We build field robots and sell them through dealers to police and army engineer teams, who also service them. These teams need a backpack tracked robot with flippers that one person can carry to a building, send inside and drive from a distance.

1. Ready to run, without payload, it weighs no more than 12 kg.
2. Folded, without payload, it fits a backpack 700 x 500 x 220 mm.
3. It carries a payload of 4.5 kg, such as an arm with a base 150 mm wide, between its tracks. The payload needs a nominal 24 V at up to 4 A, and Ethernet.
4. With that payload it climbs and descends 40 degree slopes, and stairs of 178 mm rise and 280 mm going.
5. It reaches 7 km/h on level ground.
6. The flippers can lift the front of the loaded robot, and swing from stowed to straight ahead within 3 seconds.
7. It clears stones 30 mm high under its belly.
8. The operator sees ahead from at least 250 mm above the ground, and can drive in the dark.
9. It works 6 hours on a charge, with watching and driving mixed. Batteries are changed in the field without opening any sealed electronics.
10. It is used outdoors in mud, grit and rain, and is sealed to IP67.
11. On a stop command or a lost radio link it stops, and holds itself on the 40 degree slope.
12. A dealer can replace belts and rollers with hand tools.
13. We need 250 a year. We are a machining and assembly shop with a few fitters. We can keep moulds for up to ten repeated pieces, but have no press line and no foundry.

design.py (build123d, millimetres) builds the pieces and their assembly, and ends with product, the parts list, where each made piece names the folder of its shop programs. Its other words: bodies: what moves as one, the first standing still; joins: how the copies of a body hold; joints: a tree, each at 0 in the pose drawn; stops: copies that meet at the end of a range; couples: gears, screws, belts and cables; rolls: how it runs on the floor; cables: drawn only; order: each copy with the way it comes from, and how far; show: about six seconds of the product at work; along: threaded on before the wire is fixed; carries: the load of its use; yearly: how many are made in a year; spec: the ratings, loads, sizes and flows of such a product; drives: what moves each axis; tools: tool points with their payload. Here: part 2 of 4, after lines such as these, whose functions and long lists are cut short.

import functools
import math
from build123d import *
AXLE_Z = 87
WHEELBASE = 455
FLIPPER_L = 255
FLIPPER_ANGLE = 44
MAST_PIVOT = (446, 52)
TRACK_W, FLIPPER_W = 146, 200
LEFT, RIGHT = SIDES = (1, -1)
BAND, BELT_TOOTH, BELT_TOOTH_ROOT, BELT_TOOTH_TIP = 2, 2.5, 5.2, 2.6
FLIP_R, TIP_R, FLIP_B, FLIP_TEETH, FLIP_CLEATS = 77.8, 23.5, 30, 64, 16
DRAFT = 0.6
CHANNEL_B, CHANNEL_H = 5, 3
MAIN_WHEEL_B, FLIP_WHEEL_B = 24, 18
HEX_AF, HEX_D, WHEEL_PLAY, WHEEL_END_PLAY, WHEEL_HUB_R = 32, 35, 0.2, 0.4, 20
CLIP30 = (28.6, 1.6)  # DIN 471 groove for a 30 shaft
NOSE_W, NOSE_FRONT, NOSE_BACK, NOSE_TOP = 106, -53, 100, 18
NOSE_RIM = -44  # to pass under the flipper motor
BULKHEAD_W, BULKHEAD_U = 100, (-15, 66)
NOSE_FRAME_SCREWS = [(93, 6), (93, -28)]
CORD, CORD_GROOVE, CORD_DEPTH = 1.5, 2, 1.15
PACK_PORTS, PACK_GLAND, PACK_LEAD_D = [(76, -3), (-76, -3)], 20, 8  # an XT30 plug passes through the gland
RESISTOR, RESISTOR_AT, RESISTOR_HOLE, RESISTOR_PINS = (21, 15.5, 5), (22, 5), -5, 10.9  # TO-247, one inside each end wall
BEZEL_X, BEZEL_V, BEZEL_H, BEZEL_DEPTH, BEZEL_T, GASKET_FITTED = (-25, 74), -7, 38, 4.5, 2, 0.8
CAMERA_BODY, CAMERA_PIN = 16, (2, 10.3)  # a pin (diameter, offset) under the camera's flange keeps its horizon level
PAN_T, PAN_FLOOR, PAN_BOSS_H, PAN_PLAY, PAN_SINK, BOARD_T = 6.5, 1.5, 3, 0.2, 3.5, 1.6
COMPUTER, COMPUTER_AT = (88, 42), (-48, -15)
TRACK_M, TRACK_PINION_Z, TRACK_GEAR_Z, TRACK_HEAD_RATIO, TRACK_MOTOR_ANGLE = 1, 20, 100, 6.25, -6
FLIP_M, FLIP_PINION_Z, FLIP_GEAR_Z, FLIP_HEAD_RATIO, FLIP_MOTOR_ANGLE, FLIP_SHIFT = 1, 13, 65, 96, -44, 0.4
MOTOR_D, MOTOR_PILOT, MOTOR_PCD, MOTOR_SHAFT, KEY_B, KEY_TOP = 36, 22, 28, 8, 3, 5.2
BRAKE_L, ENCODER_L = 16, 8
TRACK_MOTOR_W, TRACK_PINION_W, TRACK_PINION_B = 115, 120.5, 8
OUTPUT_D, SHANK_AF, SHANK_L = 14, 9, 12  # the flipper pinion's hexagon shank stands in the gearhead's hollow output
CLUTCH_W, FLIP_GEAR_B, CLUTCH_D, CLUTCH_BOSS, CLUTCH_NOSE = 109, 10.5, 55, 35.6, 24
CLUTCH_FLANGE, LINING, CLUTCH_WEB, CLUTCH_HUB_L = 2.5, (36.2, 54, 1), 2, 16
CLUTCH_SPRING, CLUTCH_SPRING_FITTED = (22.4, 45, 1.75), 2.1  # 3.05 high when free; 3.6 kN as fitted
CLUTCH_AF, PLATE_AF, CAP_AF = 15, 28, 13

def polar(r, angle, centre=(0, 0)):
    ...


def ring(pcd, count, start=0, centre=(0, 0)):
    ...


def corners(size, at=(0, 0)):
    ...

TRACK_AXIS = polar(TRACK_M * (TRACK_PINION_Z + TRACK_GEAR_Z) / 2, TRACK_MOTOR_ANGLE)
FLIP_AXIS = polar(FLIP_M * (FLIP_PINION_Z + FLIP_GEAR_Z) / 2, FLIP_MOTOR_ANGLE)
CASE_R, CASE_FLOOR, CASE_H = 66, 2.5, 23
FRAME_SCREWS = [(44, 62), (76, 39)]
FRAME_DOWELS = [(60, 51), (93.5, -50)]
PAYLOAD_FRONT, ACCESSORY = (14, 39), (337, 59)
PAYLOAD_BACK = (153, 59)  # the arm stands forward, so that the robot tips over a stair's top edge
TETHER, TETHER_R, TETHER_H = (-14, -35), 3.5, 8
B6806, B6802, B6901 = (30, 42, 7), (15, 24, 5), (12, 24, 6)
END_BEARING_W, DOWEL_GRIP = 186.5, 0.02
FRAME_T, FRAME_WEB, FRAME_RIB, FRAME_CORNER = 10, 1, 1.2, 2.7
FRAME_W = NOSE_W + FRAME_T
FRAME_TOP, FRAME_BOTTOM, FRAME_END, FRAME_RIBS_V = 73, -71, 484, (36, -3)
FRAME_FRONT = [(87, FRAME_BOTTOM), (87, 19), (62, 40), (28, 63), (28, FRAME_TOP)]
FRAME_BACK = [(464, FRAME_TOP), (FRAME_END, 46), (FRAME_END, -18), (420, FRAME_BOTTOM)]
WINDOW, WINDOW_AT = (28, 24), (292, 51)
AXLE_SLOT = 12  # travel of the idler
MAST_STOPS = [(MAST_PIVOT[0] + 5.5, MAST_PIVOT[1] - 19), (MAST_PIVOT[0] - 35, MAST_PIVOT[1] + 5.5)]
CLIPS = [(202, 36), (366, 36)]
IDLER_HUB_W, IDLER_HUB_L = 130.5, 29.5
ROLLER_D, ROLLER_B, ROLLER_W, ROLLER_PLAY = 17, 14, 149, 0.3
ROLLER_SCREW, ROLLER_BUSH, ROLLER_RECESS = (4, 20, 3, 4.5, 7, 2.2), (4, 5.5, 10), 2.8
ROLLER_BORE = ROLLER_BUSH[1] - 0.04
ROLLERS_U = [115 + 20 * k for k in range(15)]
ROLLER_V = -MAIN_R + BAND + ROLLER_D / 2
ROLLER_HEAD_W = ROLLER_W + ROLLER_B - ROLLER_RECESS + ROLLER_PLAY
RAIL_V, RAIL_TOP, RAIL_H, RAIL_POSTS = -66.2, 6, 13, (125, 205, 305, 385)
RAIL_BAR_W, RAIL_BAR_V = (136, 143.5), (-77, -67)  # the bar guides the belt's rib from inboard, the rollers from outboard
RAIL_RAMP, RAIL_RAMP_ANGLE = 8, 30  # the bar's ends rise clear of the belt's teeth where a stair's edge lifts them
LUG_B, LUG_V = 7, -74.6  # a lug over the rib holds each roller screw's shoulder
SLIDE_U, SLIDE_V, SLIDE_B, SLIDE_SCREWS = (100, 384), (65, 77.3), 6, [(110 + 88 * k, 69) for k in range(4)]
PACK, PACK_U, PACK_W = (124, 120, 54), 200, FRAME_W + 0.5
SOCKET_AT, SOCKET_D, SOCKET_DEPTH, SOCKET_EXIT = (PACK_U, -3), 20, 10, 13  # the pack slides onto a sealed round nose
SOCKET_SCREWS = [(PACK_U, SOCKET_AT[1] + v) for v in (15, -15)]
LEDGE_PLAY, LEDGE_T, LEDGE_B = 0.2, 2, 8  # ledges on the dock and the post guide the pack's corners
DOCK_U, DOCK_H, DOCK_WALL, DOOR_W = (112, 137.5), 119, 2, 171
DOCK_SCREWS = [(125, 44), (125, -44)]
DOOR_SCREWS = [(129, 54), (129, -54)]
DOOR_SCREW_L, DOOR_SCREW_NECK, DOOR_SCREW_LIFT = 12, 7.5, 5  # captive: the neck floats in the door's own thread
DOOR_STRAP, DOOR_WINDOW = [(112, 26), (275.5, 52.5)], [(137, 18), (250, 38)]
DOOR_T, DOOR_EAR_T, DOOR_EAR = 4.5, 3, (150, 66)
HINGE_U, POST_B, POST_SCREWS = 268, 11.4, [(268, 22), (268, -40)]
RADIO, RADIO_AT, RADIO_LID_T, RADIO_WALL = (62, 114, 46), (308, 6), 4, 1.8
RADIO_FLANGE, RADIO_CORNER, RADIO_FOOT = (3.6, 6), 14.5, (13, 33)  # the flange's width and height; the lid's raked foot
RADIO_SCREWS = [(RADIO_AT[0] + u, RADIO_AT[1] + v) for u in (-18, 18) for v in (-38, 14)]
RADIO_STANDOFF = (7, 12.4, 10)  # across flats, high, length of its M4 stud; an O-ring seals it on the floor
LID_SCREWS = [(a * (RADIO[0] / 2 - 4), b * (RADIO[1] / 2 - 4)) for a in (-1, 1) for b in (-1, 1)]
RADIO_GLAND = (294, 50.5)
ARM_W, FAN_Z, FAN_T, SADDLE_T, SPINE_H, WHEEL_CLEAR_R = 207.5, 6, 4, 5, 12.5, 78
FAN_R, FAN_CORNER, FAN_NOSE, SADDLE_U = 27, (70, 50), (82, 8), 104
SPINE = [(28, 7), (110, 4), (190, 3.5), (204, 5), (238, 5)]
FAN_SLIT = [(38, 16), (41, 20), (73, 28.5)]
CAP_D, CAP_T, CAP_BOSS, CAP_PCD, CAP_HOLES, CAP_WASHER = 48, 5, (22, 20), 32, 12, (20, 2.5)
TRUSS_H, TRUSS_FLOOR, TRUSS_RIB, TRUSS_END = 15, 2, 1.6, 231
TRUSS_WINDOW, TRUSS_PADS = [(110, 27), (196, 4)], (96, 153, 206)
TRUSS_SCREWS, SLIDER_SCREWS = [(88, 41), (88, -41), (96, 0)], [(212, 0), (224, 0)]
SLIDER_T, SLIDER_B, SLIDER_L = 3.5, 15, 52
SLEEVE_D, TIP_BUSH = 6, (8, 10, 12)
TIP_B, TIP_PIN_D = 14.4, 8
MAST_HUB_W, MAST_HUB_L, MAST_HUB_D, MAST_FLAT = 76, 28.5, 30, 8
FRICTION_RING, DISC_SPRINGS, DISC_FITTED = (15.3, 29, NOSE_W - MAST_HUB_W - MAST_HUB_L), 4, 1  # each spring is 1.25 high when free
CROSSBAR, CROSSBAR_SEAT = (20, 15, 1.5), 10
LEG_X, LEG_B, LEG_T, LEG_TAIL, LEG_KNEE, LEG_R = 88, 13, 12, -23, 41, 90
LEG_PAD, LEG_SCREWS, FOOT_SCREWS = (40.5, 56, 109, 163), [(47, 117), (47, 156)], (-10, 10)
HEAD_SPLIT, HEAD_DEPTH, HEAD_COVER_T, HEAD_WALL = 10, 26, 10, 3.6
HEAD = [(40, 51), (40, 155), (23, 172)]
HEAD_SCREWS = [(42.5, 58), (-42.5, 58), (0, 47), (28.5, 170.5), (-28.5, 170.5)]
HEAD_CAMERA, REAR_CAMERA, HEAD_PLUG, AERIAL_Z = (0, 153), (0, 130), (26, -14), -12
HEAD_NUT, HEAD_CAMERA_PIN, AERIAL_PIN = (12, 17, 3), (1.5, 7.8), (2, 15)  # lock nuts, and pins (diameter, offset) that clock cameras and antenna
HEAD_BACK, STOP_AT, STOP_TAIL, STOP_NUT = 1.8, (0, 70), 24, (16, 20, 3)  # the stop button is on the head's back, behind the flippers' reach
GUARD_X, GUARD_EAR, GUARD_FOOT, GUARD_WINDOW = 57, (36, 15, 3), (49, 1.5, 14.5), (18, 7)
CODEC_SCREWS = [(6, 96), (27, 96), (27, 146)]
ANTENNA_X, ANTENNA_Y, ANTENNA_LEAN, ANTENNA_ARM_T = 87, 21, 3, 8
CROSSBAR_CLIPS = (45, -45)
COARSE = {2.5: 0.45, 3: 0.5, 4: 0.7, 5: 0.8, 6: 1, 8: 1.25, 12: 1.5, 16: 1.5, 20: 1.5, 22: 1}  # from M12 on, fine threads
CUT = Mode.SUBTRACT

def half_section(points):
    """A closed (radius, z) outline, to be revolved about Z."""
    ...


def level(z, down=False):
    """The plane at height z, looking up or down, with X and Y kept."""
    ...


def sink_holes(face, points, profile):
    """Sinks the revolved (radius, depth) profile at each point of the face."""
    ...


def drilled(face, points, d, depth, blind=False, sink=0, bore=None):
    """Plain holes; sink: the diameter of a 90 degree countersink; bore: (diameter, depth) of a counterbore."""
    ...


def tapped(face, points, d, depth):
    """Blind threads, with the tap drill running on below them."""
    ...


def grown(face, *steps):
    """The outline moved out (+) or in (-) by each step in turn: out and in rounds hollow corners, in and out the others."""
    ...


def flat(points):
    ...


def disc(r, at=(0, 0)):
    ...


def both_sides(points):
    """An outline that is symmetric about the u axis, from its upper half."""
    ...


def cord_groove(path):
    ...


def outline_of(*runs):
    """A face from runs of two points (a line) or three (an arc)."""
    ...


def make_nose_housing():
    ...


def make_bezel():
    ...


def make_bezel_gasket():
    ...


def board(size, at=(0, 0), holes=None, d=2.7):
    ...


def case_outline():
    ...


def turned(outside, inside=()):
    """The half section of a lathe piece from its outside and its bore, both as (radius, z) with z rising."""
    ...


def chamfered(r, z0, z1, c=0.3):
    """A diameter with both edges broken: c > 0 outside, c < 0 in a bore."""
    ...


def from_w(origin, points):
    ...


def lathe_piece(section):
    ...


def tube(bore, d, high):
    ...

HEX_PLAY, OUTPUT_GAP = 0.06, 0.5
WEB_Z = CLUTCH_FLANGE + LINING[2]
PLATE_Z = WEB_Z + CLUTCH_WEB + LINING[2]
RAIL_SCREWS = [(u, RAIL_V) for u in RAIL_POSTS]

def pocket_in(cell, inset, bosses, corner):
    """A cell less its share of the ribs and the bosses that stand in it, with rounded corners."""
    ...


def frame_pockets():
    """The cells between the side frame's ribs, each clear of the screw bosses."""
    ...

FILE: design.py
@functools.cache
def make_left_side_frame():
    with BuildPart() as part:
        extrude(grown(flat(FRAME_FRONT + FRAME_BACK), 6, -10, 4), FRAME_T)
        extrude(Sketch(frame_pockets()), FRAME_T - FRAME_WEB, dir=(0, 0, 1), mode=CUT)
        extrude(grown(case_outline(), 0.5), CASE_FLOOR, mode=CUT)
        with BuildSketch():
            with Locations(WINDOW_AT):
                RectangleRounded(*WINDOW, 4)
            with Locations((WHEELBASE, 0)):
                SlotCenterToCenter(AXLE_SLOT, 12.1)
        extrude(amount=FRAME_T, mode=CUT)
        outside = level(FRAME_T)
        drilled(outside, NOSE_FRAME_SCREWS, 4.5, FRAME_T, bore=(8, 1))
        drilled(outside, DOCK_SCREWS + POST_SCREWS + RAIL_SCREWS, 4.5, FRAME_T)
        drilled(outside, FRAME_SCREWS + RADIO_SCREWS + CLIPS, 4, FRAME_T)
        drilled(outside, SLIDE_SCREWS + SOCKET_SCREWS, 3, FRAME_T)
        drilled(outside, [PAYLOAD_BACK, ACCESSORY], 5, FRAME_T)
        drilled(outside, MAST_STOPS + FRAME_DOWELS, 5 - DOWEL_GRIP, FRAME_T)
        drilled(outside, [MAST_PIVOT], 10, FRAME_T)
        drilled(outside, [SOCKET_AT], SOCKET_D + 0.2, FRAME_T)
        drilled(Plane.YZ.offset(FRAME_END), [(0, FRAME_T / 2)], 4.5, FRAME_END - WHEELBASE)
    return part.part


def make_right_side_frame():
    return mirror(make_left_side_frame(), Plane.XZ)


IDLER_BEARINGS_W = (IDLER_HUB_W + 0.5, IDLER_HUB_W + IDLER_HUB_L - 1 - B6901[2])
IDLER_END_W, IDLER_WHEEL_W = IDLER_BEARINGS_W[1] + B6901[2], (TRACK_W - MAIN_WHEEL_B / 2, TRACK_W + MAIN_WHEEL_B / 2)
IDLER_SEAT_R, IDLER_CLIP_W = B6901[1] / 2 - 0.006, IDLER_WHEEL_W[0] - WHEEL_END_PLAY
IDLER_HUB = (from_w(IDLER_HUB_W, [(14.6, IDLER_HUB_W), (15, IDLER_HUB_W + 0.4), (15, IDLER_CLIP_W - CLIP30[1]), (CLIP30[0] / 2, IDLER_CLIP_W - CLIP30[1]), (CLIP30[0] / 2, IDLER_CLIP_W),
                                  (HEX_D / 2 - 1, IDLER_CLIP_W), (HEX_D / 2, IDLER_CLIP_W + 1), (HEX_D / 2, IDLER_WHEEL_W[1]), (20.5, IDLER_WHEEL_W[1]), (20.5, IDLER_END_W + 0.5), (20, IDLER_END_W + 1)]),
             from_w(IDLER_HUB_W, [(12.4, IDLER_HUB_W), (IDLER_SEAT_R, IDLER_HUB_W + 0.4), (IDLER_SEAT_R, IDLER_BEARINGS_W[0] + B6901[2]), (11, IDLER_BEARINGS_W[0] + B6901[2]), (11, IDLER_BEARINGS_W[1] - 0.1),
                                  (IDLER_SEAT_R, IDLER_BEARINGS_W[1] - 0.1), (IDLER_SEAT_R, IDLER_END_W), (16.5, IDLER_END_W), (17, IDLER_END_W + 1)]))
IDLER_AXLE = from_w(FRAME_W, [(3.2, 91), (4, 91.8), (4, 104.2), (3.1, 104.2), (3.1, 106.7), (5.7, 106.7), (6, 107), (6, FRAME_W), (12, FRAME_W), (12, FRAME_W + 3), (7.5, FRAME_W + 3),
                              (7.5, IDLER_BEARINGS_W[0]), (6, IDLER_BEARINGS_W[0]), (6, IDLER_END_W - 0.8), (5.5, IDLER_END_W - 0.3)])
IDLER_SPACER = (chamfered(7.5, 0, IDLER_BEARINGS_W[1] - IDLER_BEARINGS_W[0] - B6901[2], 0.2), chamfered(6.1, 0, IDLER_BEARINGS_W[1] - IDLER_BEARINGS_W[0] - B6901[2], -0.2))
IDLER_CAP = ([(7.5, 0), (7.5, 0.8), (11.5, 0.8), (11.5, 4.2), (10.7, 5)], [(3.3, 0), (3.3, 1.5), (6.8, 5)])


def make_idler_hub():
    with BuildPart() as part:
        revolve(turned(*IDLER_HUB), Axis.Z)
        extrude(disc(HEX_D) - flat(ring(HEX_AF / math.cos(math.pi / 6), 6)), IDLER_WHEEL_W[1] - IDLER_HUB_W, mode=CUT)
    return part.part


def make_idler_axle():
    with BuildPart() as part:
        revolve(turned(IDLER_AXLE), Axis.Z)
        tapped(level(IDLER_AXLE[-1][1]), [(0, 0)], 6, 13)
        drilled(Plane.YZ.offset(6), [(0, -FRAME_T / 2)], 4, 12)
    return part.part


def make_idler_spacer():
    return lathe_piece(IDLER_SPACER)


def make_idler_cap():
    return lathe_piece(IDLER_CAP)


RAIL_U = (ROLLERS_U[0] + ROLLERS_U[-1]) / 2


def make_roller_rail():
    (z0, z1), reach, half = (w - FRAME_W for w in RAIL_BAR_W), ROLLER_W - ROLLER_PLAY - FRAME_W, ROLLERS_U[-1] - RAIL_U + 9
    posts, rollers = ([u - RAIL_U for u in places] for places in (RAIL_POSTS, ROLLERS_U))
    bar, top = [(-half, z0), (half, z0), (half, z1 - 1), (half - RAIL_RAMP, z1), (RAIL_RAMP - half, z1), (-half, z1 - 1)], RAIL_BAR_V[1] - RAIL_V
    sole, rise = RAIL_BAR_V[0] - RAIL_V, RAIL_RAMP * math.tan(math.radians(RAIL_RAMP_ANGLE))
    with BuildPart() as part:
        with BuildSketch(Plane.XZ.offset(-top)):
            add(flat(bar))
        extrude(amount=RAIL_BAR_V[1] - RAIL_BAR_V[0])
        with BuildSketch(Plane.XZ.offset(-top)) as lugs:
            add(flat(bar))
            with Locations([(x, reach) for x in rollers]):
                Rectangle(LUG_B, reach - z0, align=(Align.CENTER, Align.MAX))
            fillet([v for v in lugs.vertices() if abs(v.Y - z1) < 1 and abs(v.X) < half - 3], 3.2)
        extrude(amount=RAIL_BAR_V[1] - LUG_V)
        with BuildSketch(Plane.XZ.offset(-top)) as feet:
            add(flat(bar))
            with Locations([(x, z1 / 2) for x in posts]):
                Rectangle(8, z1)
            fillet([v for v in feet.vertices() if abs(v.Y - z0) < 0.01 and abs(v.X) < half - 1], 5.2)
        extrude(amount=top + RAIL_H - RAIL_TOP)
        with Locations([(x, RAIL_TOP, 0) for x in posts]):
            Box(8, RAIL_H, z1, align=(Align.CENTER, Align.MAX, Align.MIN))
        for s in SIDES:
            extrude(flat([(s * (half - RAIL_RAMP), sole), (s * half, sole), (s * half, sole + rise)]), reach, mode=CUT)
        tapped(level(0, down=True), [(x, 0) for x in posts], 4, 8)
        drilled(level(reach), [(x, ROLLER_V - RAIL_V) for x in rollers], 3, reach - z0 + 1, bore=(ROLLER_SCREW[0], reach + FRAME_W - ROLLER_HEAD_W + ROLLER_SCREW[1]))
    return part.part


def make_road_roller():
    r, bore, t = ROLLER_D / 2, ROLLER_BORE / 2, 2
    with BuildPart() as part:
        revolve(half_section([(bore + 0.3, 0), (4.4, 0), (4.5, ROLLER_B - 4.7), (r - t - 0.6, ROLLER_B - 3.5), (r - t + 0.1, ROLLER_B - 3.5), (r - t + 0.2, 0), (r - 0.12, 0),
                              (r, ROLLER_B - 1), (r - 0.8, ROLLER_B), (4, ROLLER_B), (3.9, ROLLER_B - ROLLER_RECESS), (bore, ROLLER_B - ROLLER_RECESS), (bore, 0.5)]), Axis.Z)
    return part.part


def make_slide_rail():
    high, low = SLIDE_V[1] - SLIDE_V[0], PACK[1] / 2 + 0.4 - SLIDE_V[0]
    keeper = [(PACK_U - 50, 0), (PACK_U - 45, low), (PACK_U + 45, low), (PACK_U + 50, 0)]  # holds the battery down
    with BuildPart() as part:
        with BuildSketch():
            add(grown(flat([(SLIDE_U[0], 0), *keeper, (SLIDE_U[1], 0), (SLIDE_U[1], high - 3), (SLIDE_U[1] - 14, high), (SLIDE_U[0] + 14, high), (SLIDE_U[0], high - 3)]), -1, 1))
            with Locations([(u + 17 + 13.5 * k, high / 2) for u, _ in SLIDE_SCREWS[:-1] for k in range(5)]):
                SlotCenterToCenter(5, 4.4, rotation=30, mode=CUT)
        extrude(amount=SLIDE_B)
        drilled(level(SLIDE_B), [(u, v - SLIDE_V[0]) for u, v in SLIDE_SCREWS], 3.4, SLIDE_B)
    return part.part


# ---------------------------------------------------------------- battery bay and radio
def pack_ledges(end, way):
    """Ledges over and under the pack's end at x = end, with a lead-in. They are rooted on the side way of it."""
    v, deep = PACK[1] / 2 + LEDGE_PLAY, DOOR_W - FRAME_W
    for s in SIDES:
        section = [(v, 0), (v + LEDGE_T, 0), (v + LEDGE_T, deep), (v + 1.2, deep), (v, deep - 5)]
        extrude(Plane.YZ.offset(end) * flat([(s * y, z) for y, z in section]), LEDGE_B, dir=(-way, 0, 0))
        root = [(DOCK_H / 2 - 1.5, 0), (v + LEDGE_T, 0), (v + LEDGE_T, deep), (DOCK_H / 2 - 1.5, deep)]
        extrude(Plane.YZ.offset(end) * flat([(s * y, z) for y, z in root]), 3.2, dir=(way, 0, 0))


DOOR_SCREW_W = DOOR_W + DOOR_EAR_T - 1
DOOR_INSERT_SINK = DOOR_W - DOOR_SCREW_W + DOOR_SCREW_NECK


def make_battery_dock():
    deep, (u0, u1) = DOOR_W - FRAME_W, DOCK_U
    with BuildPart() as part:
        with BuildSketch():
            with Locations(((u0 + u1) / 2, 0)):
                RectangleRounded(u1 - u0, DOCK_H, 3)
        extrude(amount=deep)
        with BuildSketch():
            with Locations(((u0 + u1) / 2, 0)):
                RectangleRounded(u1 - u0 - 2 * DOCK_WALL, DOCK_H - 2 * DOCK_WALL, 1.5)
        extrude(amount=deep - DOCK_WALL, mode=CUT)
        for u, v in DOCK_SCREWS:
            with Locations((u, v)):
                Cylinder(5, 12, align=(Align.CENTER, Align.CENTER, Align.MIN))
                Box(u1 - u0 - 2, 2.5, 12, align=(Align.CENTER, Align.CENTER, Align.MIN))
        for u, v in DOOR_SCREWS:
            with Locations((u, v, deep)):
                Cylinder(5, DOOR_INSERT_SINK + 11, align=(Align.CENTER, Align.CENTER, Align.MAX))
        pack_ledges(u1, -1)
        drilled(level(0, down=True), DOCK_SCREWS, 5, 10)
        drilled(level(deep), DOOR_SCREWS, 5, DOOR_INSERT_SINK + 9.5, bore=(6, DOOR_INSERT_SINK))
        with BuildSketch(Plane.YZ.offset(u1)):  # windows toward the pack
            with Locations([(s * 21, deep / 2) for s in SIDES]):
                RectangleRounded(36, 41, 4)
        extrude(amount=-DOCK_WALL, mode=CUT)
    return part.part


HINGE_Z, DOOR_TAIL = DOOR_W - FRAME_W, DOOR_STRAP[1][0] - HINGE_U  # the open door's tail stops on the post


def make_hinge_post():
    lug = DOCK_H / 2 - DOOR_STRAP[1][1] - 0.5
    with BuildPart() as part:
        Box(POST_B, DOCK_H, HINGE_Z - DOOR_TAIL, align=(Align.CENTER, Align.CENTER, Align.MIN))
        with BuildSketch(Plane.YZ):
            with Locations([(v, 28) for v in (-37, 0, 37)]):
                RectangleRounded(32, 31, 4)
        extrude(amount=8, both=True, mode=CUT)
        for s in SIDES:
            with BuildSketch(Plane.XZ.offset(s * (DOCK_H - lug) / 2)):
                with Locations((0, HINGE_Z - 6)):
                    SlotCenterToCenter(12, POST_B, rotation=90)
                with Locations((0, HINGE_Z)):
                    Circle(1.55, mode=CUT)
            extrude(amount=lug / 2, both=True)
        pack_ledges(-POST_B / 2, 1)
        drilled(level(0, down=True), [(0, s * v) for _, v in POST_SCREWS for s in SIDES], 5, 10)
    return part.part


def make_battery_door():
    (u0, _), (_, half) = DOOR_STRAP
    strap = flat(both_sides([DOOR_STRAP[0], (HINGE_U - 4, half), DOOR_STRAP[1]]))
    with BuildPart() as part:
        extrude(grown(grown(flat(both_sides([(u0, DOOR_EAR[1]), DOOR_EAR])), -6, 6) + strap, 3.2, -3.2), DOOR_EAR_T)
        extrude(strap, DOOR_T)
        with Locations((HINGE_U, 0, 0)):
            Box(8, 2 * half, 2 * DOOR_T)
        extrude(grown(flat(both_sides(DOOR_WINDOW)), -2.2, 2.2), DOOR_T, mode=CUT)
        drilled(level(DOOR_EAR_T), DOOR_SCREWS, 4, DOOR_EAR_T, bore=(13, 1))
        for s in SIDES:
            drilled(Plane((HINGE_U, s * half, 0), z_dir=(0, s, 0)), [(0, 0)], 3.1, 11, blind=True)
    return part.part


@functools.cache
def radio_room():
    return grown(flat(both_sides([(way * RADIO[0] / 2, RADIO[1] / 2) for way in (-1, 1)])), -RADIO_FLANGE[0] - RADIO_CORNER, RADIO_CORNER)


def radio_seal_path():
    return grown(radio_room(), RADIO_FLANGE[0] / 2)


def make_radio_housing():
    gland = (RADIO_GLAND[0] - RADIO_AT[0], RADIO_GLAND[1] - RADIO_AT[1])
    with BuildPart() as part:
        extrude(grown(radio_room(), RADIO_WALL), RADIO[2])
        with BuildSketch(Plane.XY.offset(RADIO[2])):
            RectangleRounded(*RADIO[:2], 4)
        extrude(amount=-RADIO_FLANGE[1])
        extrude(radio_room().moved(Pos(0, 0, 4)), RADIO[2], mode=CUT)
        with BuildSketch(Plane.XY.offset(RADIO_WALL)):  # seat of the radio
            with Locations((0, -12)):
                RectangleRounded(52, 68, 5.2)
        extrude(amount=4, mode=CUT)
        drilled(level(4), [gland], 16, 4)
        drilled(level(4), [(u - RADIO_AT[0], v - RADIO_AT[1]) for u, v in RADIO_SCREWS], 4.5, 4)
        drilled(level(RADIO[2]), LID_SCREWS, 3, RADIO_FLANGE[1])
    return part.part


def make_radio_lid():
    with BuildPart() as part:
        u, v = RADIO[0] / 2, RADIO[1] / 2
        extrude(grown(flat([(-u, -v), (u + RADIO_FOOT[0], -v), (u, RADIO_FOOT[1] - v), (u, v), (-u, v)]), 8, -12, 4), RADIO_LID_T)
        with BuildSketch(Plane.XY.offset(RADIO_LID_T)):  # cooling fins
            with Locations((0, 18)), GridLocations(5, 1, 9, 1):
                SlotOverall(62, 3.2, rotation=90)
            with Locations((0, -44)), GridLocations(5, 1, 9, 1):
                SlotOverall(14, 3.2, rotation=90)
        extrude(amount=-2, mode=CUT)
        with BuildSketch(Plane.XY.offset(RADIO_LID_T)):
            with Locations((-3, -21), (-3, -30)):
                RectangleRounded(44, 5, 1.5)
        extrude(amount=2.5)
        extrude(grown(radio_room(), -2.5), 1.2, mode=CUT)
        extrude(cord_groove(radio_seal_path()), CORD_DEPTH, dir=(0, 0, 1), mode=CUT)
        drilled(level(RADIO_LID_T), LID_SCREWS, 3.4, RADIO_LID_T)
    return part.part


# ---------------------------------------------------------------- flippers
def flipper_edge(u, inset):
    """The point at u that lies inset inside the back of the flipper's belt."""
    lean = (FLIP_R - TIP_R) / FLIPPER_L
    return u, (FLIP_R - inset - u * lean) / math.sqrt(1 - lean ** 2)


def make_flipper_arm():
    tangent = math.degrees(math.atan2(*FAN_CORNER[::-1]) + math.acos(FAN_R / math.hypot(*FAN_CORNER)))
    fan = grown(disc(FAN_R) + flat(both_sides([polar(FAN_R, tangent), FAN_CORNER, FAN_NOSE])), -4, 4)
    saddle = grown(flat(both_sides([flipper_edge(64, 16), flipper_edge(SADDLE_U - 6, 12), (SADDLE_U, 30)])), -3, 3)
    spine = grown(flat(both_sides(SPINE)), -2, 2)
    with BuildPart() as part:
        extrude(grown(fan + saddle + spine, 3.2, -3.2), SADDLE_T)
        extrude(grown(fan + spine, 3.2, -3.2), FAN_Z + FAN_T)
        extrude(spine, SPINE_H)
        Cylinder(WHEEL_CLEAR_R, 2 * FAN_Z, mode=CUT)
        with Locations((FLIPPER_L - SLIDER_L - 7, 0)):  # room for the tip slider
            Box(SLIDER_L, 20, SLIDER_T, align=(Align.MIN, Align.CENTER, Align.MIN), mode=CUT)
        with BuildSketch():
            for s in SIDES:
                for (u0, v0), (u1, v1) in zip(FAN_SLIT, FAN_SLIT[1:]):
                    SlotCenterPoint(((u0 + u1) / 2, s * (v0 + v1) / 2), (u1, s * v1), 2.7)
        extrude(amount=SPINE_H, mode=CUT)
        drilled(level(FAN_Z, down=True), [(0, 0)], CAP_BOSS[0] + 0.05, FAN_T)
        drilled(level(FAN_Z, down=True), ring(CAP_PCD, CAP_HOLES, 15), 3.4, FAN_T, sink=6.9)
        drilled(level(0, down=True), TRUSS_SCREWS[:2], 4, SADDLE_T)
        tapped(level(0, down=True), TRUSS_SCREWS[2:], 4, 6.2)
        drilled(level(SLIDER_T, down=True), SLIDER_SCREWS, 3, SPINE_H)
    return part.part


FLIPPER_CAP = ([(CAP_BOSS[0] / 2 - 0.4, -CAP_BOSS[1]), (CAP_BOSS[0] / 2, 0.4 - CAP_BOSS[1]), (CAP_BOSS[0] / 2, 0), (CAP_D / 2, 0), (CAP_D / 2, CAP_T - 1), (CAP_D / 2 - 1, CAP_T)],
               [(CAP_AF / 2, -CAP_BOSS[1]), (CAP_AF / 2, CAP_T - CAP_WASHER[1]), (CAP_WASHER[0] / 2 + 0.15, CAP_T - CAP_WASHER[1]), (CAP_WASHER[0] / 2 + 0.15, CAP_T)])
CAP_WASHER_SECTION = (chamfered(CAP_WASHER[0] / 2, 0, CAP_WASHER[1]), [(2.25, 0), (2.25, CAP_WASHER[1] - 2.25), (4.5, CAP_WASHER[1])])


def make_flipper_cap():
    with BuildPart() as part:
        revolve(turned(*FLIPPER_CAP), Axis.Z)
        hexagon(CAP_AF + HEX_PLAY, -CAP_BOSS[1], CAP_T, CUT)
        drilled(level(CAP_T), ring(CAP_PCD, CAP_HOLES, 15), 3, CAP_T)
    return part.part


def make_cap_washer():
    return lathe_piece(CAP_WASHER_SECTION)


def make_flipper_frame():
    """A moulded truss: a flat skin outboard, ribs inboard."""
    edge, pad, taper = 12, 8.5, DRAFT
    (w0, h0), (w1, h1) = TRUSS_WINDOW
    window_edge = lambda u: (u, h0 + (h1 - h0) * (u - w0) / (w1 - w0))
    rim = [flipper_edge(68, edge)]
    for u in TRUSS_PADS:
        rim += [flipper_edge(u - 7, edge), flipper_edge(u - 4, pad), flipper_edge(u + 4, pad), flipper_edge(u + 7, edge)]
    outline = (flat(both_sides(rim + [flipper_edge(TRUSS_END, edge)])) - disc(WHEEL_CLEAR_R + 2)).faces()[0]
    zigzag = [flipper_edge(u, edge + 1) if k % 2 == 0 else (u, window_edge(u)[1] + 1) for k, u in enumerate((w0, w0, 132, 150, 168, 184, 200))]
    cells = [zigzag[k:k + 3] for k in range(len(zigzag) - 2)]
    cells += [[(186, 7), (w1 + 1, 5), (w1 + 1, 0), (TRUSS_END - 1, 0), flipper_edge(TRUSS_END - 1, edge + 1), zigzag[-1]],
              [(60, 0), (w0 - 1, 0), (w0 - 1, 20), (60, 20)], [(69, 20), (w0 - 1, 20), flipper_edge(w0 - 1, edge + 1), flipper_edge(69, edge + 1)]]
    bosses = [disc(WHEEL_CLEAR_R + 2 + TRUSS_RIB)] + [disc(4.2, p) for p in TRUSS_SCREWS] + [disc(SLEEVE_D / 2 + 1.8, p) for p in SLIDER_SCREWS]
    with BuildPart() as part:
        extrude(-outline, TRUSS_H, taper=taper)
        pockets = [pocket_in(flat([(u, s * v) for u, v in cell]), TRUSS_RIB / 2, bosses, 0.8).faces()[0] for cell in cells for s in SIDES]
        extrude(Sketch(pockets).moved(Pos(0, 0, -TRUSS_H)), TRUSS_H - TRUSS_FLOOR, taper=taper, mode=CUT)
        extrude(grown(flat(both_sides(TRUSS_WINDOW)), -2, 2).moved(Pos(0, 0, -TRUSS_H)), TRUSS_H, taper=taper, mode=CUT)
        for s in SIDES:  # belt guard pads
            guard = [window_edge(150), flipper_edge(150, edge + 2), flipper_edge(168, edge + 2), (182, 13), flipper_edge(194, edge + 2), flipper_edge(214, edge + 2), (223, 8.5), (200, 8.5)]
            extrude(flat([(u, s * (v + 2 * (k == 0))) for k, (u, v) in enumerate(guard)]), 1, taper=taper)
        for points, d in ((TRUSS_SCREWS, 4.4), (SLIDER_SCREWS, SLEEVE_D + 0.1)):
            sink_holes(level(0), points, [(d / 2, 0), (d / 2 + 0.15, TRUSS_H)])
    return part.part


def make_tip_slider():
    with BuildPart() as part:
        with BuildSketch():
            with Locations((-SLIDER_L / 2 + 3, 0)):
                RectangleRounded(SLIDER_L + 9, SLIDER_B, 5)
            with Locations((sum(u for u, _ in SLIDER_SCREWS) / 2 - FLIPPER_L, 0)):
                SlotCenterToCenter(SLIDER_SCREWS[1][0] - SLIDER_SCREWS[0][0] + 8, 3.3, mode=CUT)
        extrude(amount=SLIDER_T)
        drilled(level(0, down=True), [(0, 0)], 4.5, SLIDER_T, bore=(TIP_PIN_D + 0.05, 1))
    return part.part


TIP_PIN = [(5.6, -TIP_B - 2.6), (6, -TIP_B - 2.2), (6, -TIP_B - 0.6), (TIP_PIN_D / 2, -TIP_B - 0.6), (TIP_PIN_D / 2, 0.7), (TIP_PIN_D / 2 - 0.3, 1)]
TIP_ROLLER_R = TIP_R - BAND - BELT_TOOTH
TIP_ROLLER = ([(TIP_ROLLER_R - 0.5, -TIP_B / 2), (TIP_ROLLER_R, 0.5 - TIP_B / 2), (TIP_ROLLER_R, -CHANNEL_B / 2), (TIP_ROLLER_R - CHANNEL_H, -CHANNEL_B / 2),
               (TIP_ROLLER_R - CHANNEL_H, CHANNEL_B / 2), (TIP_ROLLER_R, CHANNEL_B / 2), (TIP_ROLLER_R, TIP_B / 2 - 0.5), (TIP_ROLLER_R - 0.5, TIP_B / 2)],
              chamfered(TIP_BUSH[1] / 2 - 0.045, -TIP_B / 2, TIP_B / 2, -0.4))

def make_tip_pin():
    with BuildPart() as part:
        revolve(turned(TIP_PIN), Axis.Z)
        drilled(level(1), [(0, 0)], 4 - COARSE[4], TIP_B + 4, bore=(4, 11.5))
    return part.part


def make_tip_roller():
    return lathe_piece(TIP_ROLLER)


# ---------------------------------------------------------------- mast
MAST_HUB = [(13, 0), (MAST_HUB_D / 2, CROSSBAR_SEAT), (MAST_HUB_D / 2, MAST_HUB_L - 0.5), (MAST_HUB_D / 2 - 0.5, MAST_HUB_L)]
FOOT_X, PIVOT_SEAT = LEG_X + LEG_B / 2, 2.9
GUARD_Z = sum(z for _, z in LEG_SCREWS) / 2
GUARD_HOLES = [(z - GUARD_Z, GUARD_X - x) for x, z in LEG_SCREWS]
AERIAL_WALL, REAR_CAMERA_BOSS, HEAD_CAMERA_BOSS = HEAD_WALL + 1.4, 5, 4


def make_mast_hub():
    with BuildPart() as part:
        revolve(turned(MAST_HUB), Axis.Z)
        with BuildSketch():
            RectangleRounded(CROSSBAR[0] + 0.2, CROSSBAR[1] + 0.2, 2.1)
        extrude(amount=CROSSBAR_SEAT, mode=CUT)
        with Locations((MAST_FLAT, 0, LEG_X - MAST_HUB_W - 0.2)):
            Box(20, 40, 40, align=(Align.MIN, Align.CENTER, Align.MIN), mode=CUT)
        tapped(Plane.YZ.offset(MAST_FLAT), [(v, FOOT_X - MAST_HUB_W) for v in FOOT_SCREWS], 3, 10)
        drilled(level(MAST_HUB_L), [(0, 0)], 6, MAST_HUB_L, bore=(8.05, PIVOT_SEAT))
    return part.part


def make_friction_ring():
    return tube(*FRICTION_RING)


def make_crossbar():
    with BuildPart() as part:
        with BuildSketch(Plane.YZ):
            RectangleRounded(*CROSSBAR[:2], 2.2)
            RectangleRounded(CROSSBAR[0] - 2 * CROSSBAR[2], CROSSBAR[1] - 2 * CROSSBAR[2], 0.7, mode=CUT)
        extrude(amount=MAST_HUB_W + CROSSBAR_SEAT, both=True)
        drilled(level(-CROSSBAR[1] / 2, down=True), [(x, 0) for x in CROSSBAR_CLIPS], 5, 3)
    return part.part


@functools.cache
def make_left_mast_leg():
    x0, x1, z0, z1 = LEG_PAD
    centre = (LEG_X - LEG_R, LEG_KNEE)
    inner, outer = math.degrees(math.asin((z0 - LEG_KNEE) / LEG_R)), math.degrees(math.acos((x1 - centre[0]) / (LEG_R + LEG_B)))
    a, b = ([polar(r, k * end / 2, centre) for k in range(3)] for r, end in ((LEG_R, inner), (LEG_R + LEG_B, outer)))
    tail, pad = [(LEG_X, LEG_TAIL), (LEG_X + LEG_B, LEG_TAIL)], [(x1, z1), (x0, z1), (x0, z0)]
    with BuildPart() as part:
        with BuildSketch() as side:
            add(outline_of(tail, (tail[1], b[0]), b, (b[2], pad[0]), pad[:2], pad[1:], (pad[2], a[2]), a[::-1], (a[0], tail[0])))
            fillet([v for v in side.vertices() if abs(v.Y - LEG_KNEE) > 1], 5.2)
        extrude(amount=LEG_T / 2, both=True)
        fillet(part.edges().group_by(Axis.Z)[-1], 3)
        with BuildSketch(Plane.XY.offset(-LEG_T / 2)):  # channel in the back
            rib = [polar(LEG_R + LEG_B / 2, k * 24, centre) for k in range(3)]
            SlotArc(Wire([Edge.make_line((FOOT_X, 21), rib[0]), Edge.make_three_point_arc(*rib)]), LEG_B - 3.6)
        extrude(amount=LEG_T - 2, dir=(0, 0, 1), mode=CUT)
        drilled(level(LEG_T / 2), LEG_SCREWS, 4.5, LEG_T)
        drilled(level(LEG_T / 2), [(FOOT_X, z) for z in FOOT_SCREWS], 3.4, LEG_T)
    return part.part


def make_right_mast_leg():
    return mirror(make_left_mast_leg(), Plane.YZ)


WHIP_SEAT = Pos(ANTENNA_Y, 0, ANTENNA_X - FOOT_X) * Rot(0, 0, -ANTENNA_LEAN) * Pos(0, 3) * Rot(-90, 0, 0)


def make_left_antenna_bracket():
    with BuildPart() as part:
        with BuildSketch(Plane.XY.offset(LEG_B / 2)) as side:
            with Locations((2, 0)):
                Rectangle(4, 27)
            with Locations(Pos(ANTENNA_Y, 0) * Rot(0, 0, -ANTENNA_LEAN)), Locations((-5.5, 3 - ANTENNA_ARM_T / 2)):
                Rectangle(27, ANTENNA_ARM_T)
            fillet([v for v in side.vertices() if abs(v.X - 4) < 0.01 and abs(v.Y) < 6], 2.7)
        extrude(amount=ANTENNA_X - FOOT_X - LEG_B / 2 - 7.5)
        drilled(Plane.YZ.offset(4), [(v, 0) for v in FOOT_SCREWS], 3.4, 4)
        drilled(Plane(WHIP_SEAT), [(0, 0)], 8, ANTENNA_ARM_T)
    return part.part


def make_right_antenna_bracket():
    return mirror(make_left_antenna_bracket(), Plane.XY)


def make_mast_guard():
    """An ear that stands forward from a leg's pad; the two leg screws hold its foot."""
    long, high, t = GUARD_EAR
    with BuildPart() as part:
        with BuildSketch() as ear:
            Polygon((-GUARD_FOOT[0] / 2, 0), (GUARD_FOOT[0] / 2, 0), (GUARD_FOOT[0] / 2, GUARD_FOOT[1]), (long / 2, high), (-long / 2, high), (-GUARD_FOOT[0] / 2, GUARD_FOOT[1]), align=None)
            fillet(ear.vertices().group_by(Axis.Y)[-1], 4)
            with Locations((0, high / 2 + 1)):
                RectangleRounded(*GUARD_WINDOW, 2.2, mode=CUT)
        extrude(amount=t)
        Box(*GUARD_FOOT, align=(Align.CENTER, Align.MIN, Align.MIN))
        drilled(Plane.XZ, GUARD_HOLES, 4.5, GUARD_FOOT[1])
    return part.part


@functools.cache
def head_outline():
    return grown(flat(HEAD + [(-x, z) for x, z in HEAD[::-1]]), -8.2, 8.2)


def head_flange():
    return grown(head_outline().fuse(*[disc(4.5, p) for p in HEAD_SCREWS], *[disc(3.5, (0.93 * x, 110 + 0.95 * (z - 110))) for x, z in HEAD_SCREWS]).clean(), 3.2, -3.2)


def clocked_seat(face, at, pin, wall):
    """A plain hole for an M12 body that a lock nut holds, and a blind one for its pin."""
    drilled(face, [at], HEAD_NUT[0] + 0.2, wall)
    drilled(face, [(at[0] + pin[1], at[1])], pin[0] + 0.1, pin[0] + 0.5, blind=True)


def make_mast_case():
    ears = grown(head_outline().fuse(*[flat([(s * 30, z - 5), (s * (x + 6), z - 5), (s * (x + 6), z + 5), (s * 30, z + 5)]) for x, z in LEG_SCREWS for s in SIDES]).clean(), 3.2, -7.2, 4)
    back = HEAD_SPLIT - MAST_FLAT - LEG_T
    with BuildPart() as part:
        extrude(head_outline(), -HEAD_DEPTH)
        fillet(part.edges().group_by(Axis.Z)[0], 3)
        extrude(head_flange(), -6)
        extrude(ears.moved(Pos(0, 0, back)), -8)
        room = head_outline() & flat([(-50, HEAD[0][1] + 1.4), (50, HEAD[0][1] + 1.4), (50, HEAD[2][1] - 1.4), (-50, HEAD[2][1] - 1.4)])
        extrude(grown(room, -HEAD_WALL - 5.2, 5.2), HEAD_BACK - HEAD_DEPTH, mode=CUT)  # thicker where the fittings screw in
        with Locations((*REAR_CAMERA, -HEAD_DEPTH)):
            Cylinder(10, REAR_CAMERA_BOSS, align=(Align.CENTER, Align.CENTER, Align.MIN))
        clocked_seat(level(-HEAD_DEPTH, down=True), REAR_CAMERA, HEAD_CAMERA_PIN, REAR_CAMERA_BOSS)
        drilled(level(-HEAD_DEPTH, down=True), [STOP_AT], STOP_NUT[0] + 0.2, HEAD_BACK)
        drilled(level(0), HEAD_SCREWS, 3, 6)
        drilled(level(back), [(s * x, z) for x, z in LEG_SCREWS for s in SIDES], 4, 8)
        drilled(Plane.XZ.offset(-HEAD[0][1]), [HEAD_PLUG], 12, HEAD_WALL + 2)
        clocked_seat(Plane((0, HEAD[2][1], AERIAL_Z), (1, 0, 0), (0, 1, 0)), (0, 0), AERIAL_PIN, AERIAL_WALL)
    return part.part


def make_mast_cover():
    with BuildPart() as part:
        extrude(head_flange(), 3)
        extrude(grown(head_outline(), -2.2), HEAD_COVER_T)
        fillet(part.edges().group_by(Axis.Z)[-1], 2)
        extrude(grown(head_outline(), -HEAD_WALL), HEAD_COVER_T - 2, mode=CUT)
        extrude(cord_groove(grown(head_outline(), -HEAD_WALL / 2)), CORD_DEPTH, dir=(0, 0, 1), mode=CUT)
        with Locations((*HEAD_CAMERA, HEAD_COVER_T - 2)):
            Cylinder(11, HEAD_CAMERA_BOSS, align=(Align.CENTER, Align.CENTER, Align.MIN))
        with BuildSketch(Plane.XY.offset(HEAD_COVER_T)):
            x, z = HEAD_CAMERA
            add(grown(flat([(x - 21, z - 1), (x + 21, z - 1), (x + 8, z + 13.5), (x - 8, z + 13.5)]) + disc(11, HEAD_CAMERA), 3.2, -5.2, 2))  # the camera's brow
            with Locations((16, 120)):
                SlotOverall(32, 3.5)
        extrude(amount=2)
        clocked_seat(level(HEAD_COVER_T + 2), HEAD_CAMERA, HEAD_CAMERA_PIN, HEAD_CAMERA_BOSS)
        drilled(level(3), HEAD_SCREWS, 3.4, 3)
        drilled(level(HEAD_COVER_T), CODEC_SCREWS, 2.9, 2)
    return part.part


# ---------------------------------------------------------------- bought parts
def hexagon(af, z0, z1, mode=Mode.ADD):
    extrude(flat(ring(af / math.cos(math.pi / 6), 6)).moved(Pos(0, 0, z0)), z1 - z0, mode=mode)


def make_screw(standard, d, length):
    """ISO 4762, ISO 7380 or ISO 10642, with its hexagon socket."""
    tip = [(d * 0.38, -length), (d / 2, d * 0.12 - length)]
    if standard == "ISO4762":
        r, top = {2.5: 2.25, 3: 2.75, 4: 3.5}[d], d
        head = [(d / 2, 0), (r, 0), (r, 0.9 * d), (r - 0.09 * d, d)]
    elif standard == "ISO7380":
        r, top = {2.5: 2.35, 3: 2.85, 4: 3.8, 5: 4.75}[d], 0.55 * d
        head = [(d / 2, 0), (r, 0), (r, 0.15 * top), (0.91 * r, 0.4 * top), (0.7 * r, 0.75 * top), (0.42 * r, top)]
    else:
        top = 0
        head = [(d / 2, -0.62 * d), (1.12 * d, 0)]
    with BuildPart() as part:
        revolve(turned(tip + head), Axis.Z)
        hexagon(0.62 * d, top - 0.4 * d, top, CUT)
    return part.part


def make_shoulder_screw(d, shoulder, thread, tail, head, high):
    with BuildPart() as part:
        revolve(turned([(thread * 0.4, -shoulder - tail), (thread / 2, 0.4 - shoulder - tail), (thread / 2, -shoulder), (d / 2 - 0.01, -shoulder), (d / 2 - 0.01, 0), (head / 2, 0),
                        (head / 2, high - 0.4), (head / 2 - 0.4, high)]), Axis.Z)
        hexagon(d / 2, high * 0.4, high, CUT)
    return part.part


def make_door_screw():
    with BuildPart() as part:
        revolve(turned([(1.6, -DOOR_SCREW_L), (2, 0.5 - DOOR_SCREW_L), (2, -DOOR_SCREW_NECK), (1.5, -DOOR_SCREW_NECK), (1.5, 0), (5, 0), (5, 2.25), (2.5, 3)]), Axis.Z)
        with Locations((0, 0, 3)):
            Box(11, 1.2, 2.6, rotation=(0, 0, 50), mode=CUT)
    return part.part


def make_dowel(d, length):
    return lathe_piece((chamfered(d / 2, 0, length, d / 10),))


def make_nut(d, af, high):
    with BuildPart() as part:
        hexagon(af, 0, high)
        revolve(turned([(af / 2, 0), (0.58 * af, d / 10), (0.58 * af, high - d / 10), (af / 2, high)]), Axis.Z, mode=Mode.INTERSECT)
        revolve(turned([(0.47 * af, high), (0.47 * af, 1.05 * d), (0.4 * af, 1.15 * d)]), Axis.Z)
        Cylinder(d / 2, 3 * high, mode=CUT)
    return part.part


def make_plain_nut(d, af, high):
    with BuildPart() as part:
        hexagon(af, 0, high)
        revolve(turned([(af / 2, 0), (0.58 * af, 0.3), (0.58 * af, high - 0.3), (af / 2, high)]), Axis.Z, mode=Mode.INTERSECT)
        Cylinder(d / 2, 3 * high, mode=CUT)
    return part.part


def make_radio_standoff():
    af, high, stud = RADIO_STANDOFF
    with BuildPart() as part:
        revolve(turned([(1.6, -stud), (2, 0.5 - stud), (2, 0), (4.1, 0), (4.1, 1.5)]), Axis.Z)
        hexagon(af, 0, high)
        drilled(level(high), [(0, 0)], 3, 8)
    return part.part


def make_insert(d, length):
    return lathe_piece(([(d / 2 + 0.5, -length), (d / 2 + 0.5, 0)], [(d / 2, -length), (d / 2, 0)]))


def make_bearing_ring(size, outer):
    bore, d, b = size
    split = bore + 0.32 * (d - bore)
    return tube(split + 0.1, d, b) if outer else tube(bore, split, b)


def make_lip_seal(shaft, d, b):
    r, lip = d / 2, shaft / 2 - 0.25
    return lathe_piece(([(r, 0), (r, b)], [(r - 1.2, 0), (r - 1.2, b - 1.2), (lip + 1.8, b - 1.2), (lip + 1.4, 1), (lip, 1.4), (lip + 0.9, b)]))


def make_circlip(bore, d, t):
    with BuildPart() as part:
        add(tube(bore, d, t))
        Box(d, 0.1 * d, 2 * t, align=(Align.MIN, Align.CENTER, Align.CENTER), mode=CUT)
    return part.part


def make_cord(path):
    wire = path.outer_wire()
    return Solid.sweep(Face(Wire.make_circle(CORD / 2, Plane(wire @ 0, z_dir=wire % 0))), wire)


def make_disc_spring():
    """Pressed nearly as flat as it sits."""
    return lathe_piece(([(8, -0.55), (8, 0.35)], [(4.1, -0.35), (4.1, 0.55)]))


def make_clutch_spring():
    """As flat as the nut presses it: its outer edge on the plate, its inner edge under the nut."""
    (bore, d, t), high = CLUTCH_SPRING, CLUTCH_SPRING_FITTED
    return lathe_piece(([(d / 2, 0), (d / 2, t)], [(bore / 2, high - t), (bore / 2, high)]))


def make_sleeve():
    return lathe_piece(([(4, -1), (4, 0), (SLEEVE_D / 2, 0), (SLEEVE_D / 2, TRUSS_H)], [(1.7, -1), (1.7, TRUSS_H)]))


def make_plain_bush(bore, d, length):
    return tube(bore + 0.04, d, length)


def make_flanged_bush(bore, d, length, flange, t):
    return lathe_piece(([(flange / 2, -t), (flange / 2, 0), (d / 2, 0), (d / 2, length - t)], [(bore / 2 + 0.03, -t), (bore / 2 + 0.03, length - t)]))


def make_gearhead(length, screws, shaft=MOTOR_SHAFT):
    with BuildPart() as part:
        revolve(turned([(MOTOR_D / 2, -length), (MOTOR_D / 2, 0), (MOTOR_PILOT / 2, 0), (MOTOR_PILOT / 2, 2)],
                       [(14, -length), (14, -8), (shaft / 2 + 0.03, -8), (shaft / 2 + 0.03, 2)]), Axis.Z)
        drilled(level(0), screws, 3, 6.5)
    return part.part


def make_gearhead_output(length, seat, width):
    """Planet carrier and keyed shaft; the pinion sits from seat to seat + width."""
    end = seat + width
    with BuildPart() as part:
        revolve(turned([(13.5, 8 - length), (13.5, -8.1), (MOTOR_SHAFT / 2, -8.1), (MOTOR_SHAFT / 2, 2.1), (5, 2.1), (5, seat), (MOTOR_SHAFT / 2, seat),
                        (MOTOR_SHAFT / 2, end - 0.4), (MOTOR_SHAFT / 2 - 0.4, end)]), Axis.Z)
        with Locations((0, 0, seat + 0.5)):
            Box(KEY_TOP, KEY_B - 0.03, width - 1.5, align=(Align.MIN, Align.CENTER, Align.MIN))
    return part.part


def make_hollow_output(length, end):
    """Planet carrier and output with a hexagon socket."""
    with BuildPart() as part:
        revolve(turned([(13.5, 8 - length), (13.5, -8.1), (OUTPUT_D / 2, -8.1), (OUTPUT_D / 2, end)]), Axis.Z)
        hexagon(SHANK_AF + HEX_PLAY, end - SHANK_L, end, CUT)
    return part.part


MOTOR_SOCKET = 28


def make_stator(length):
    with BuildPart() as part:
        revolve(turned([(MOTOR_D / 2, -length), (MOTOR_D / 2, 0)], [(2.53, -length), (2.53, 5 - length), (12.4, 5 - length), (12.4, -5), (2.53, -5), (2.53, 0)]), Axis.Z)
        with Locations((MOTOR_D / 2, 0, -MOTOR_SOCKET)):
            Box(9, MOTOR_D, 14, mode=CUT)
        with Locations((MOTOR_D / 2 - 2.6, 0, -MOTOR_SOCKET)):
            Box(4, 8, 11)
    return part.part


def make_rotor(length):
    """Magnets, shaft and sun gear."""
    tail = -length - BRAKE_L - ENCODER_L + 2
    return lathe_piece(([(2.5, tail), (2.5, 5.1 - length), (12, 5.1 - length), (12, -5.1), (2.5, -5.1), (2.5, 1), (4, 1), (4, 7.5)],))


def make_motor_tail(d, length):
    """A brake or an encoder, with the socket for its lead."""
    with BuildPart() as part:
        revolve(turned([(d / 2, -length), (d / 2, 0)], [(2.6, -length), (2.6, 0)]), Axis.Z)
        with Locations((15, 0, -length / 2)):
            Box(5, 8, 5)
    return part.part


ENCODER_W = NOSE_W + CASE_FLOOR + 1


def make_encoder_body():
    with BuildPart() as part:
        add(tube(24.1, 44, 9))
        with BuildSketch(Plane.XY.offset(NOSE_W + TETHER_H - ENCODER_W)):
            SlotCenterPoint([0.78 * c for c in TETHER], TETHER, 8)
            with Locations(TETHER):
                Circle(1.7, mode=CUT)
        extrude(amount=1)
    return part.part


def make_encoder_ring():
    with BuildPart() as part:
        Cylinder(12, CLUTCH_HUB_L, align=(Align.CENTER, Align.CENTER, Align.MIN))
        hexagon(CLUTCH_AF + HEX_PLAY, 0, CLUTCH_HUB_L, CUT)
    return part.part


def make_port(bore, *outside, tail=8, d=12):
    """A fitting with its thread below z = 0, a hexagon on it and a body of (radius, z) above."""
    with BuildPart() as part:
        revolve(turned([(d / 2, -tail), (d / 2, 3), *outside]), Axis.Z)
        hexagon(d + 3, 0, 3)
        if bore:
            Cylinder(bore / 2, 120, mode=CUT)
    return part.part


def make_gland(bore, d=12, long=14):
    return make_port(bore, (d / 2, 4), (d / 2 + 1.5, 4), (d / 2 + 1.5, long - 3), (d / 2 - 0.5, long), d=d)


def make_head_plug():
    return make_port(0, (6, 3.1), (6, 16), (7, 17), (7, 24), (4.5, 27), (4, 33))


def make_camera(outline, seat, pin):
    """A round camera with a pin under its flange, which lies at the height seat."""
    with BuildPart() as part:
        revolve(turned(outline), Axis.Z)
        with Locations((pin[1], 0, seat)):
            Cylinder(pin[0] / 2, pin[0], align=(Align.CENTER, Align.CENTER, Align.MAX))
    return part.part


def make_nose_camera():
    r = CAMERA_BODY / 2
    return make_camera([(r, -24), (r, -2), (12.5, -2), (12.5, 0), (9.5, 0), (9.5, 4), (6.5, 4), (6, 3), (3.5, 3.7)], -2, (CAMERA_PIN[0], -CAMERA_PIN[1]))


def make_head_camera():
    return make_camera([(6, -13), (6, 0), (9, 0), (9, 1.5), (6.5, 1.5), (6, 0.8), (3.5, 1.3)], 0, HEAD_CAMERA_PIN)


def make_lens(flange, d):
    return lathe_piece(([(flange / 2, -2), (flange / 2, 0), (d / 2, 0), (d / 2, GASKET_FITTED + BEZEL_T)],))


def make_block(size, corner, holes=(), d=0, top=0, bore=None):
    with BuildPart() as part:
        with BuildSketch():
            RectangleRounded(*size[:2], corner)
        extrude(amount=size[2])
        if top:
            fillet(part.edges().group_by(Axis.Z)[-1], top)
        if holes:
            drilled(level(0, down=True), holes, d, size[2], bore=bore)
    return part.part


def make_resistor():
    with BuildPart() as part:
        add(make_block(RESISTOR, 0.5, [(RESISTOR_HOLE, 0)], 3.6))
        with Locations([(RESISTOR[0] / 2, way * RESISTOR_PINS / 2, RESISTOR[2] / 2) for way in SIDES]):
            Box(6, 1.2, 0.6, align=(Align.MIN, Align.CENTER, Align.CENTER))
    return part.part


def make_computer():
    with BuildPart() as part:
        add(board(COMPUTER))
        with Locations((0, 0, BOARD_T)):
            Box(55, 40, 9, align=(Align.CENTER, Align.CENTER, Align.MIN))
            with GridLocations(72, 1, 2, 1):
                Box(8, 22, 6, align=(Align.CENTER, Align.CENTER, Align.MIN))
    return part.part


def make_codec():
    with BuildPart() as part:
        extrude(flat([(-30, 80), (32, 80), (32, 151), (18, 151), (18, 120), (-30, 120)]).moved(Pos(0, 0, -12)), 4)
        with Locations(CODEC_SCREWS):
            Cylinder(2.6, 8, align=(Align.CENTER, Align.CENTER, Align.MAX))
        drilled(level(0), CODEC_SCREWS, 2.5, 6)
    return part.part


def make_aerial_base():
    with BuildPart() as part:
        add(make_block((44, 25, 10), 5))
        Cylinder(6, 9, align=(Align.CENTER, Align.CENTER, Align.MAX))
        with Locations((AERIAL_PIN[1], 0)):
            Cylinder(AERIAL_PIN[0] / 2, AERIAL_PIN[0], align=(Align.CENTER, Align.CENTER, Align.MAX))
    return part.part


def make_whip():
    return lathe_piece(([(4, -9), (4, 0), (7.4, 0), (7.4, 7), (6.5, 8), (6.5, 84), (5.2, 85), (5, 138), (4, 139.5)],))


SOCKET_BORE, SOCKET_CORD, SOCKET_END = SOCKET_D + 0.4, 2, PACK_W + SOCKET_DEPTH - NOSE_W
SOCKET_SEAL_Z = SOCKET_END - 4.5


def make_pack():
    with BuildPart() as part:
        Box(*PACK, align=(Align.CENTER, Align.CENTER, Align.MIN))
        fillet(part.edges(), 3)
        drilled(level(0, down=True), [(0, SOCKET_AT[1])], SOCKET_BORE, SOCKET_DEPTH, sink=SOCKET_BORE + 3)  # the contacts lie at the foot of this sealing bore
        with Locations((0, PACK[1] / 2, PACK[2] - 3)):  # finger grip
            Box(50, 14, 16, align=(Align.CENTER, Align.CENTER, Align.MAX), mode=CUT)
    return part.part


def make_pack_socket():
    """Its flange is screwed to the inside of the side frame, and its nose reaches through into the pack."""
    r, floor, (z0, z1) = SOCKET_D / 2, SOCKET_BORE / 2 - 0.8 * SOCKET_CORD, (SOCKET_SEAL_Z + way * 0.675 * SOCKET_CORD for way in (-1, 1))
    holes = [(0, v - SOCKET_AT[1]) for _, v in SOCKET_SCREWS]
    with BuildPart() as part:
        revolve(turned([(r - 2, -SOCKET_EXIT - 6), (r, -SOCKET_EXIT - 4), (r, z0), (floor, z0), (floor, z1), (r, z1), (r, SOCKET_END - 2), (r - 1.2, SOCKET_END)]), Axis.Z)
        with BuildSketch():
            Circle(r + 2)
            SlotCenterPoint((0, 0), holes[0], 9)
        extrude(amount=-3)
        with Locations(Pos(0, 0, -SOCKET_EXIT) * Rot(0, -90, 0)):
            Cylinder(PACK_LEAD_D / 2 + 1.5, r + 4, align=(Align.CENTER, Align.CENTER, Align.MIN))
        drilled(level(0), holes, 3.4, 3)
    return part.part


def make_push_clip():
    with BuildPart() as part:
        with Locations(Pos(0, 0, -CLIP_EYE[1]) * Rot(0, 90, 0)):
            Cylinder(CLIP_EYE[1], 6)
            Cylinder(4.4, 6, mode=CUT)
        revolve(turned([(4, -1), (4, 0), (2.45, 0), (2.45, CROSSBAR[2] + 0.1), (2.85, CROSSBAR[2] + 0.1), (1.6, 5)]), Axis.Z)
        Box(2.4, 8, 6, align=(Align.CENTER, Align.CENTER, Align.MIN), mode=CUT)
    return part.part


CLIP_EYE, LEAD_D = (-10, 5.5), 5.4


def make_cable_clip():
    with BuildPart() as part:
        with BuildSketch(Plane.YZ):
            with Locations(CLIP_EYE):
                Circle(5.5)
            with Locations((-3, 0.6)):
                Rectangle(15, 1.2)
            with Locations(CLIP_EYE):
                Circle(4.4, mode=CUT)
        extrude(amount=4.5, both=True)
        Cylinder(2.2, 4, mode=CUT)
    return part.part


# ---------------------------------------------------------------- places
AXLE = Pos(0, 0, AXLE_Z)
INBOARD = Rot(180, 0, 0)


def side(s, w, at=(0, 0), turn=0):
    """On side s, w from the middle plane, with Z outboard."""
    return Plane((s * w, at[0], AXLE_Z + at[1]), (0, 1, 0), (s, 0, 0)).location * Rot(0, 0, s * turn)


def flipper(s, w, at=(0, 0)):
    return side(s, w, turn=180 - FLIPPER_ANGLE) * Pos(*at)


def face(depth, at=(0, 0)):
    """On the nose's front, depth behind it, with Z forward."""
    return AXLE * Plane.XZ.offset(-NOSE_FRONT - depth).location * Pos(*at)


def back(at):
    return AXLE * Pos(at[0], NOSE_BACK, at[1]) * Rot(-90, 0, 0)


def pan(z, at=(0, 0)):
    return AXLE * Pos(*at, NOSE_RIM + z)


def mast(y, at=(0, 0)):
    """On the mast, y behind its pivot, with Z forward."""
    return AXLE * Pos(0, MAST_PIVOT[0] + y, MAST_PIVOT[1]) * Plane.XZ.location * Pos(*at)


def bracket(s):
    return AXLE * Pos(s * FOOT_X, MAST_PIVOT[0] + MAST_FLAT + LEG_T, MAST_PIVOT[1]) * Plane.YZ.location


def guard(s):
    return AXLE * Plane((s * GUARD_X, MAST_PIVOT[0] + MAST_FLAT, MAST_PIVOT[1] + GUARD_Z), (0, 0, -s), (-s, 0, 0)).location


def aerial(z):
    return mast(HEAD_SPLIT - AERIAL_Z, (0, HEAD[2][1] + z)) * Rot(-90, 0, 0)


def whip(s):
    return Pos((s - 1) * ANTENNA_X, 0, 0) * bracket(LEFT) * WHIP_SEAT


def both(w, points=((0, 0),), frame=side):
    return [frame(s, w, p) for s in SIDES for p in points]


def meshed(angle, gear, pinion):
    """How far a pinion that stands at this angle from its gear is turned."""
    return angle + 180 + angle * gear / pinion + 180 / pinion


TRACK_PINION_TURN = meshed(TRACK_MOTOR_ANGLE, TRACK_GEAR_Z, TRACK_PINION_Z)
FLIP_PINION_TURN = meshed(FLIP_MOTOR_ANGLE, FLIP_GEAR_Z, FLIP_PINION_Z)
BOARD_Z = PAN_BOSS_H + BOARD_T
PIVOT_HEAD_W = MAST_HUB_W + MAST_HUB_L - PIVOT_SEAT + 20
RADIO_LID_W = FRAME_W + RADIO[2]
RADIO_SEAT_W, RADIO_MODULE, RADIO_HOLES = FRAME_W + RADIO_WALL + 0.4, (48, 64, 14), corners((44, 60))
LINING_W, PLATE_W = (CLUTCH_W + CLUTCH_FLANGE, CLUTCH_W + WEB_Z + CLUTCH_WEB), CLUTCH_W + PLATE_Z
ROLLERS = [(u, ROLLER_V) for u in ROLLERS_U]

if __name__ == "__main__":
    part = functools.cache(lambda make, *sizes: make(*sizes))
    cap, button, sunk = (functools.partial(part, make_screw, standard) for standard in ("ISO4762", "ISO7380", "ISO10642"))
    bearing = functools.partial(part, make_bearing_ring)
    track_motor = lambda depth=0, turn=0: [side(s, TRACK_MOTOR_W - depth, TRACK_AXIS, turn) for s in SIDES]
    flip_motor = lambda depth=0, turn=0: side(RIGHT, BULKHEAD_W - depth, FLIP_AXIS, turn)
    idler = (WHEELBASE, 0)
    head_nuts = [mast(HEAD_SPLIT - HEAD_COVER_T - 2 + HEAD_CAMERA_BOSS, HEAD_CAMERA) * INBOARD, mast(HEAD_SPLIT + HEAD_DEPTH - REAR_CAMERA_BOSS, REAR_CAMERA), aerial(-AERIAL_WALL) * INBOARD]
    assembly = Compound(children=[
        AXLE * make_nose_housing(),  # Nose housing-1
        face(BEZEL_DEPTH - GASKET_FITTED) * make_bezel(),  # Bezel-1
        face(BEZEL_DEPTH + 0.1) * make_bezel_gasket(),  # Bezel gasket-1
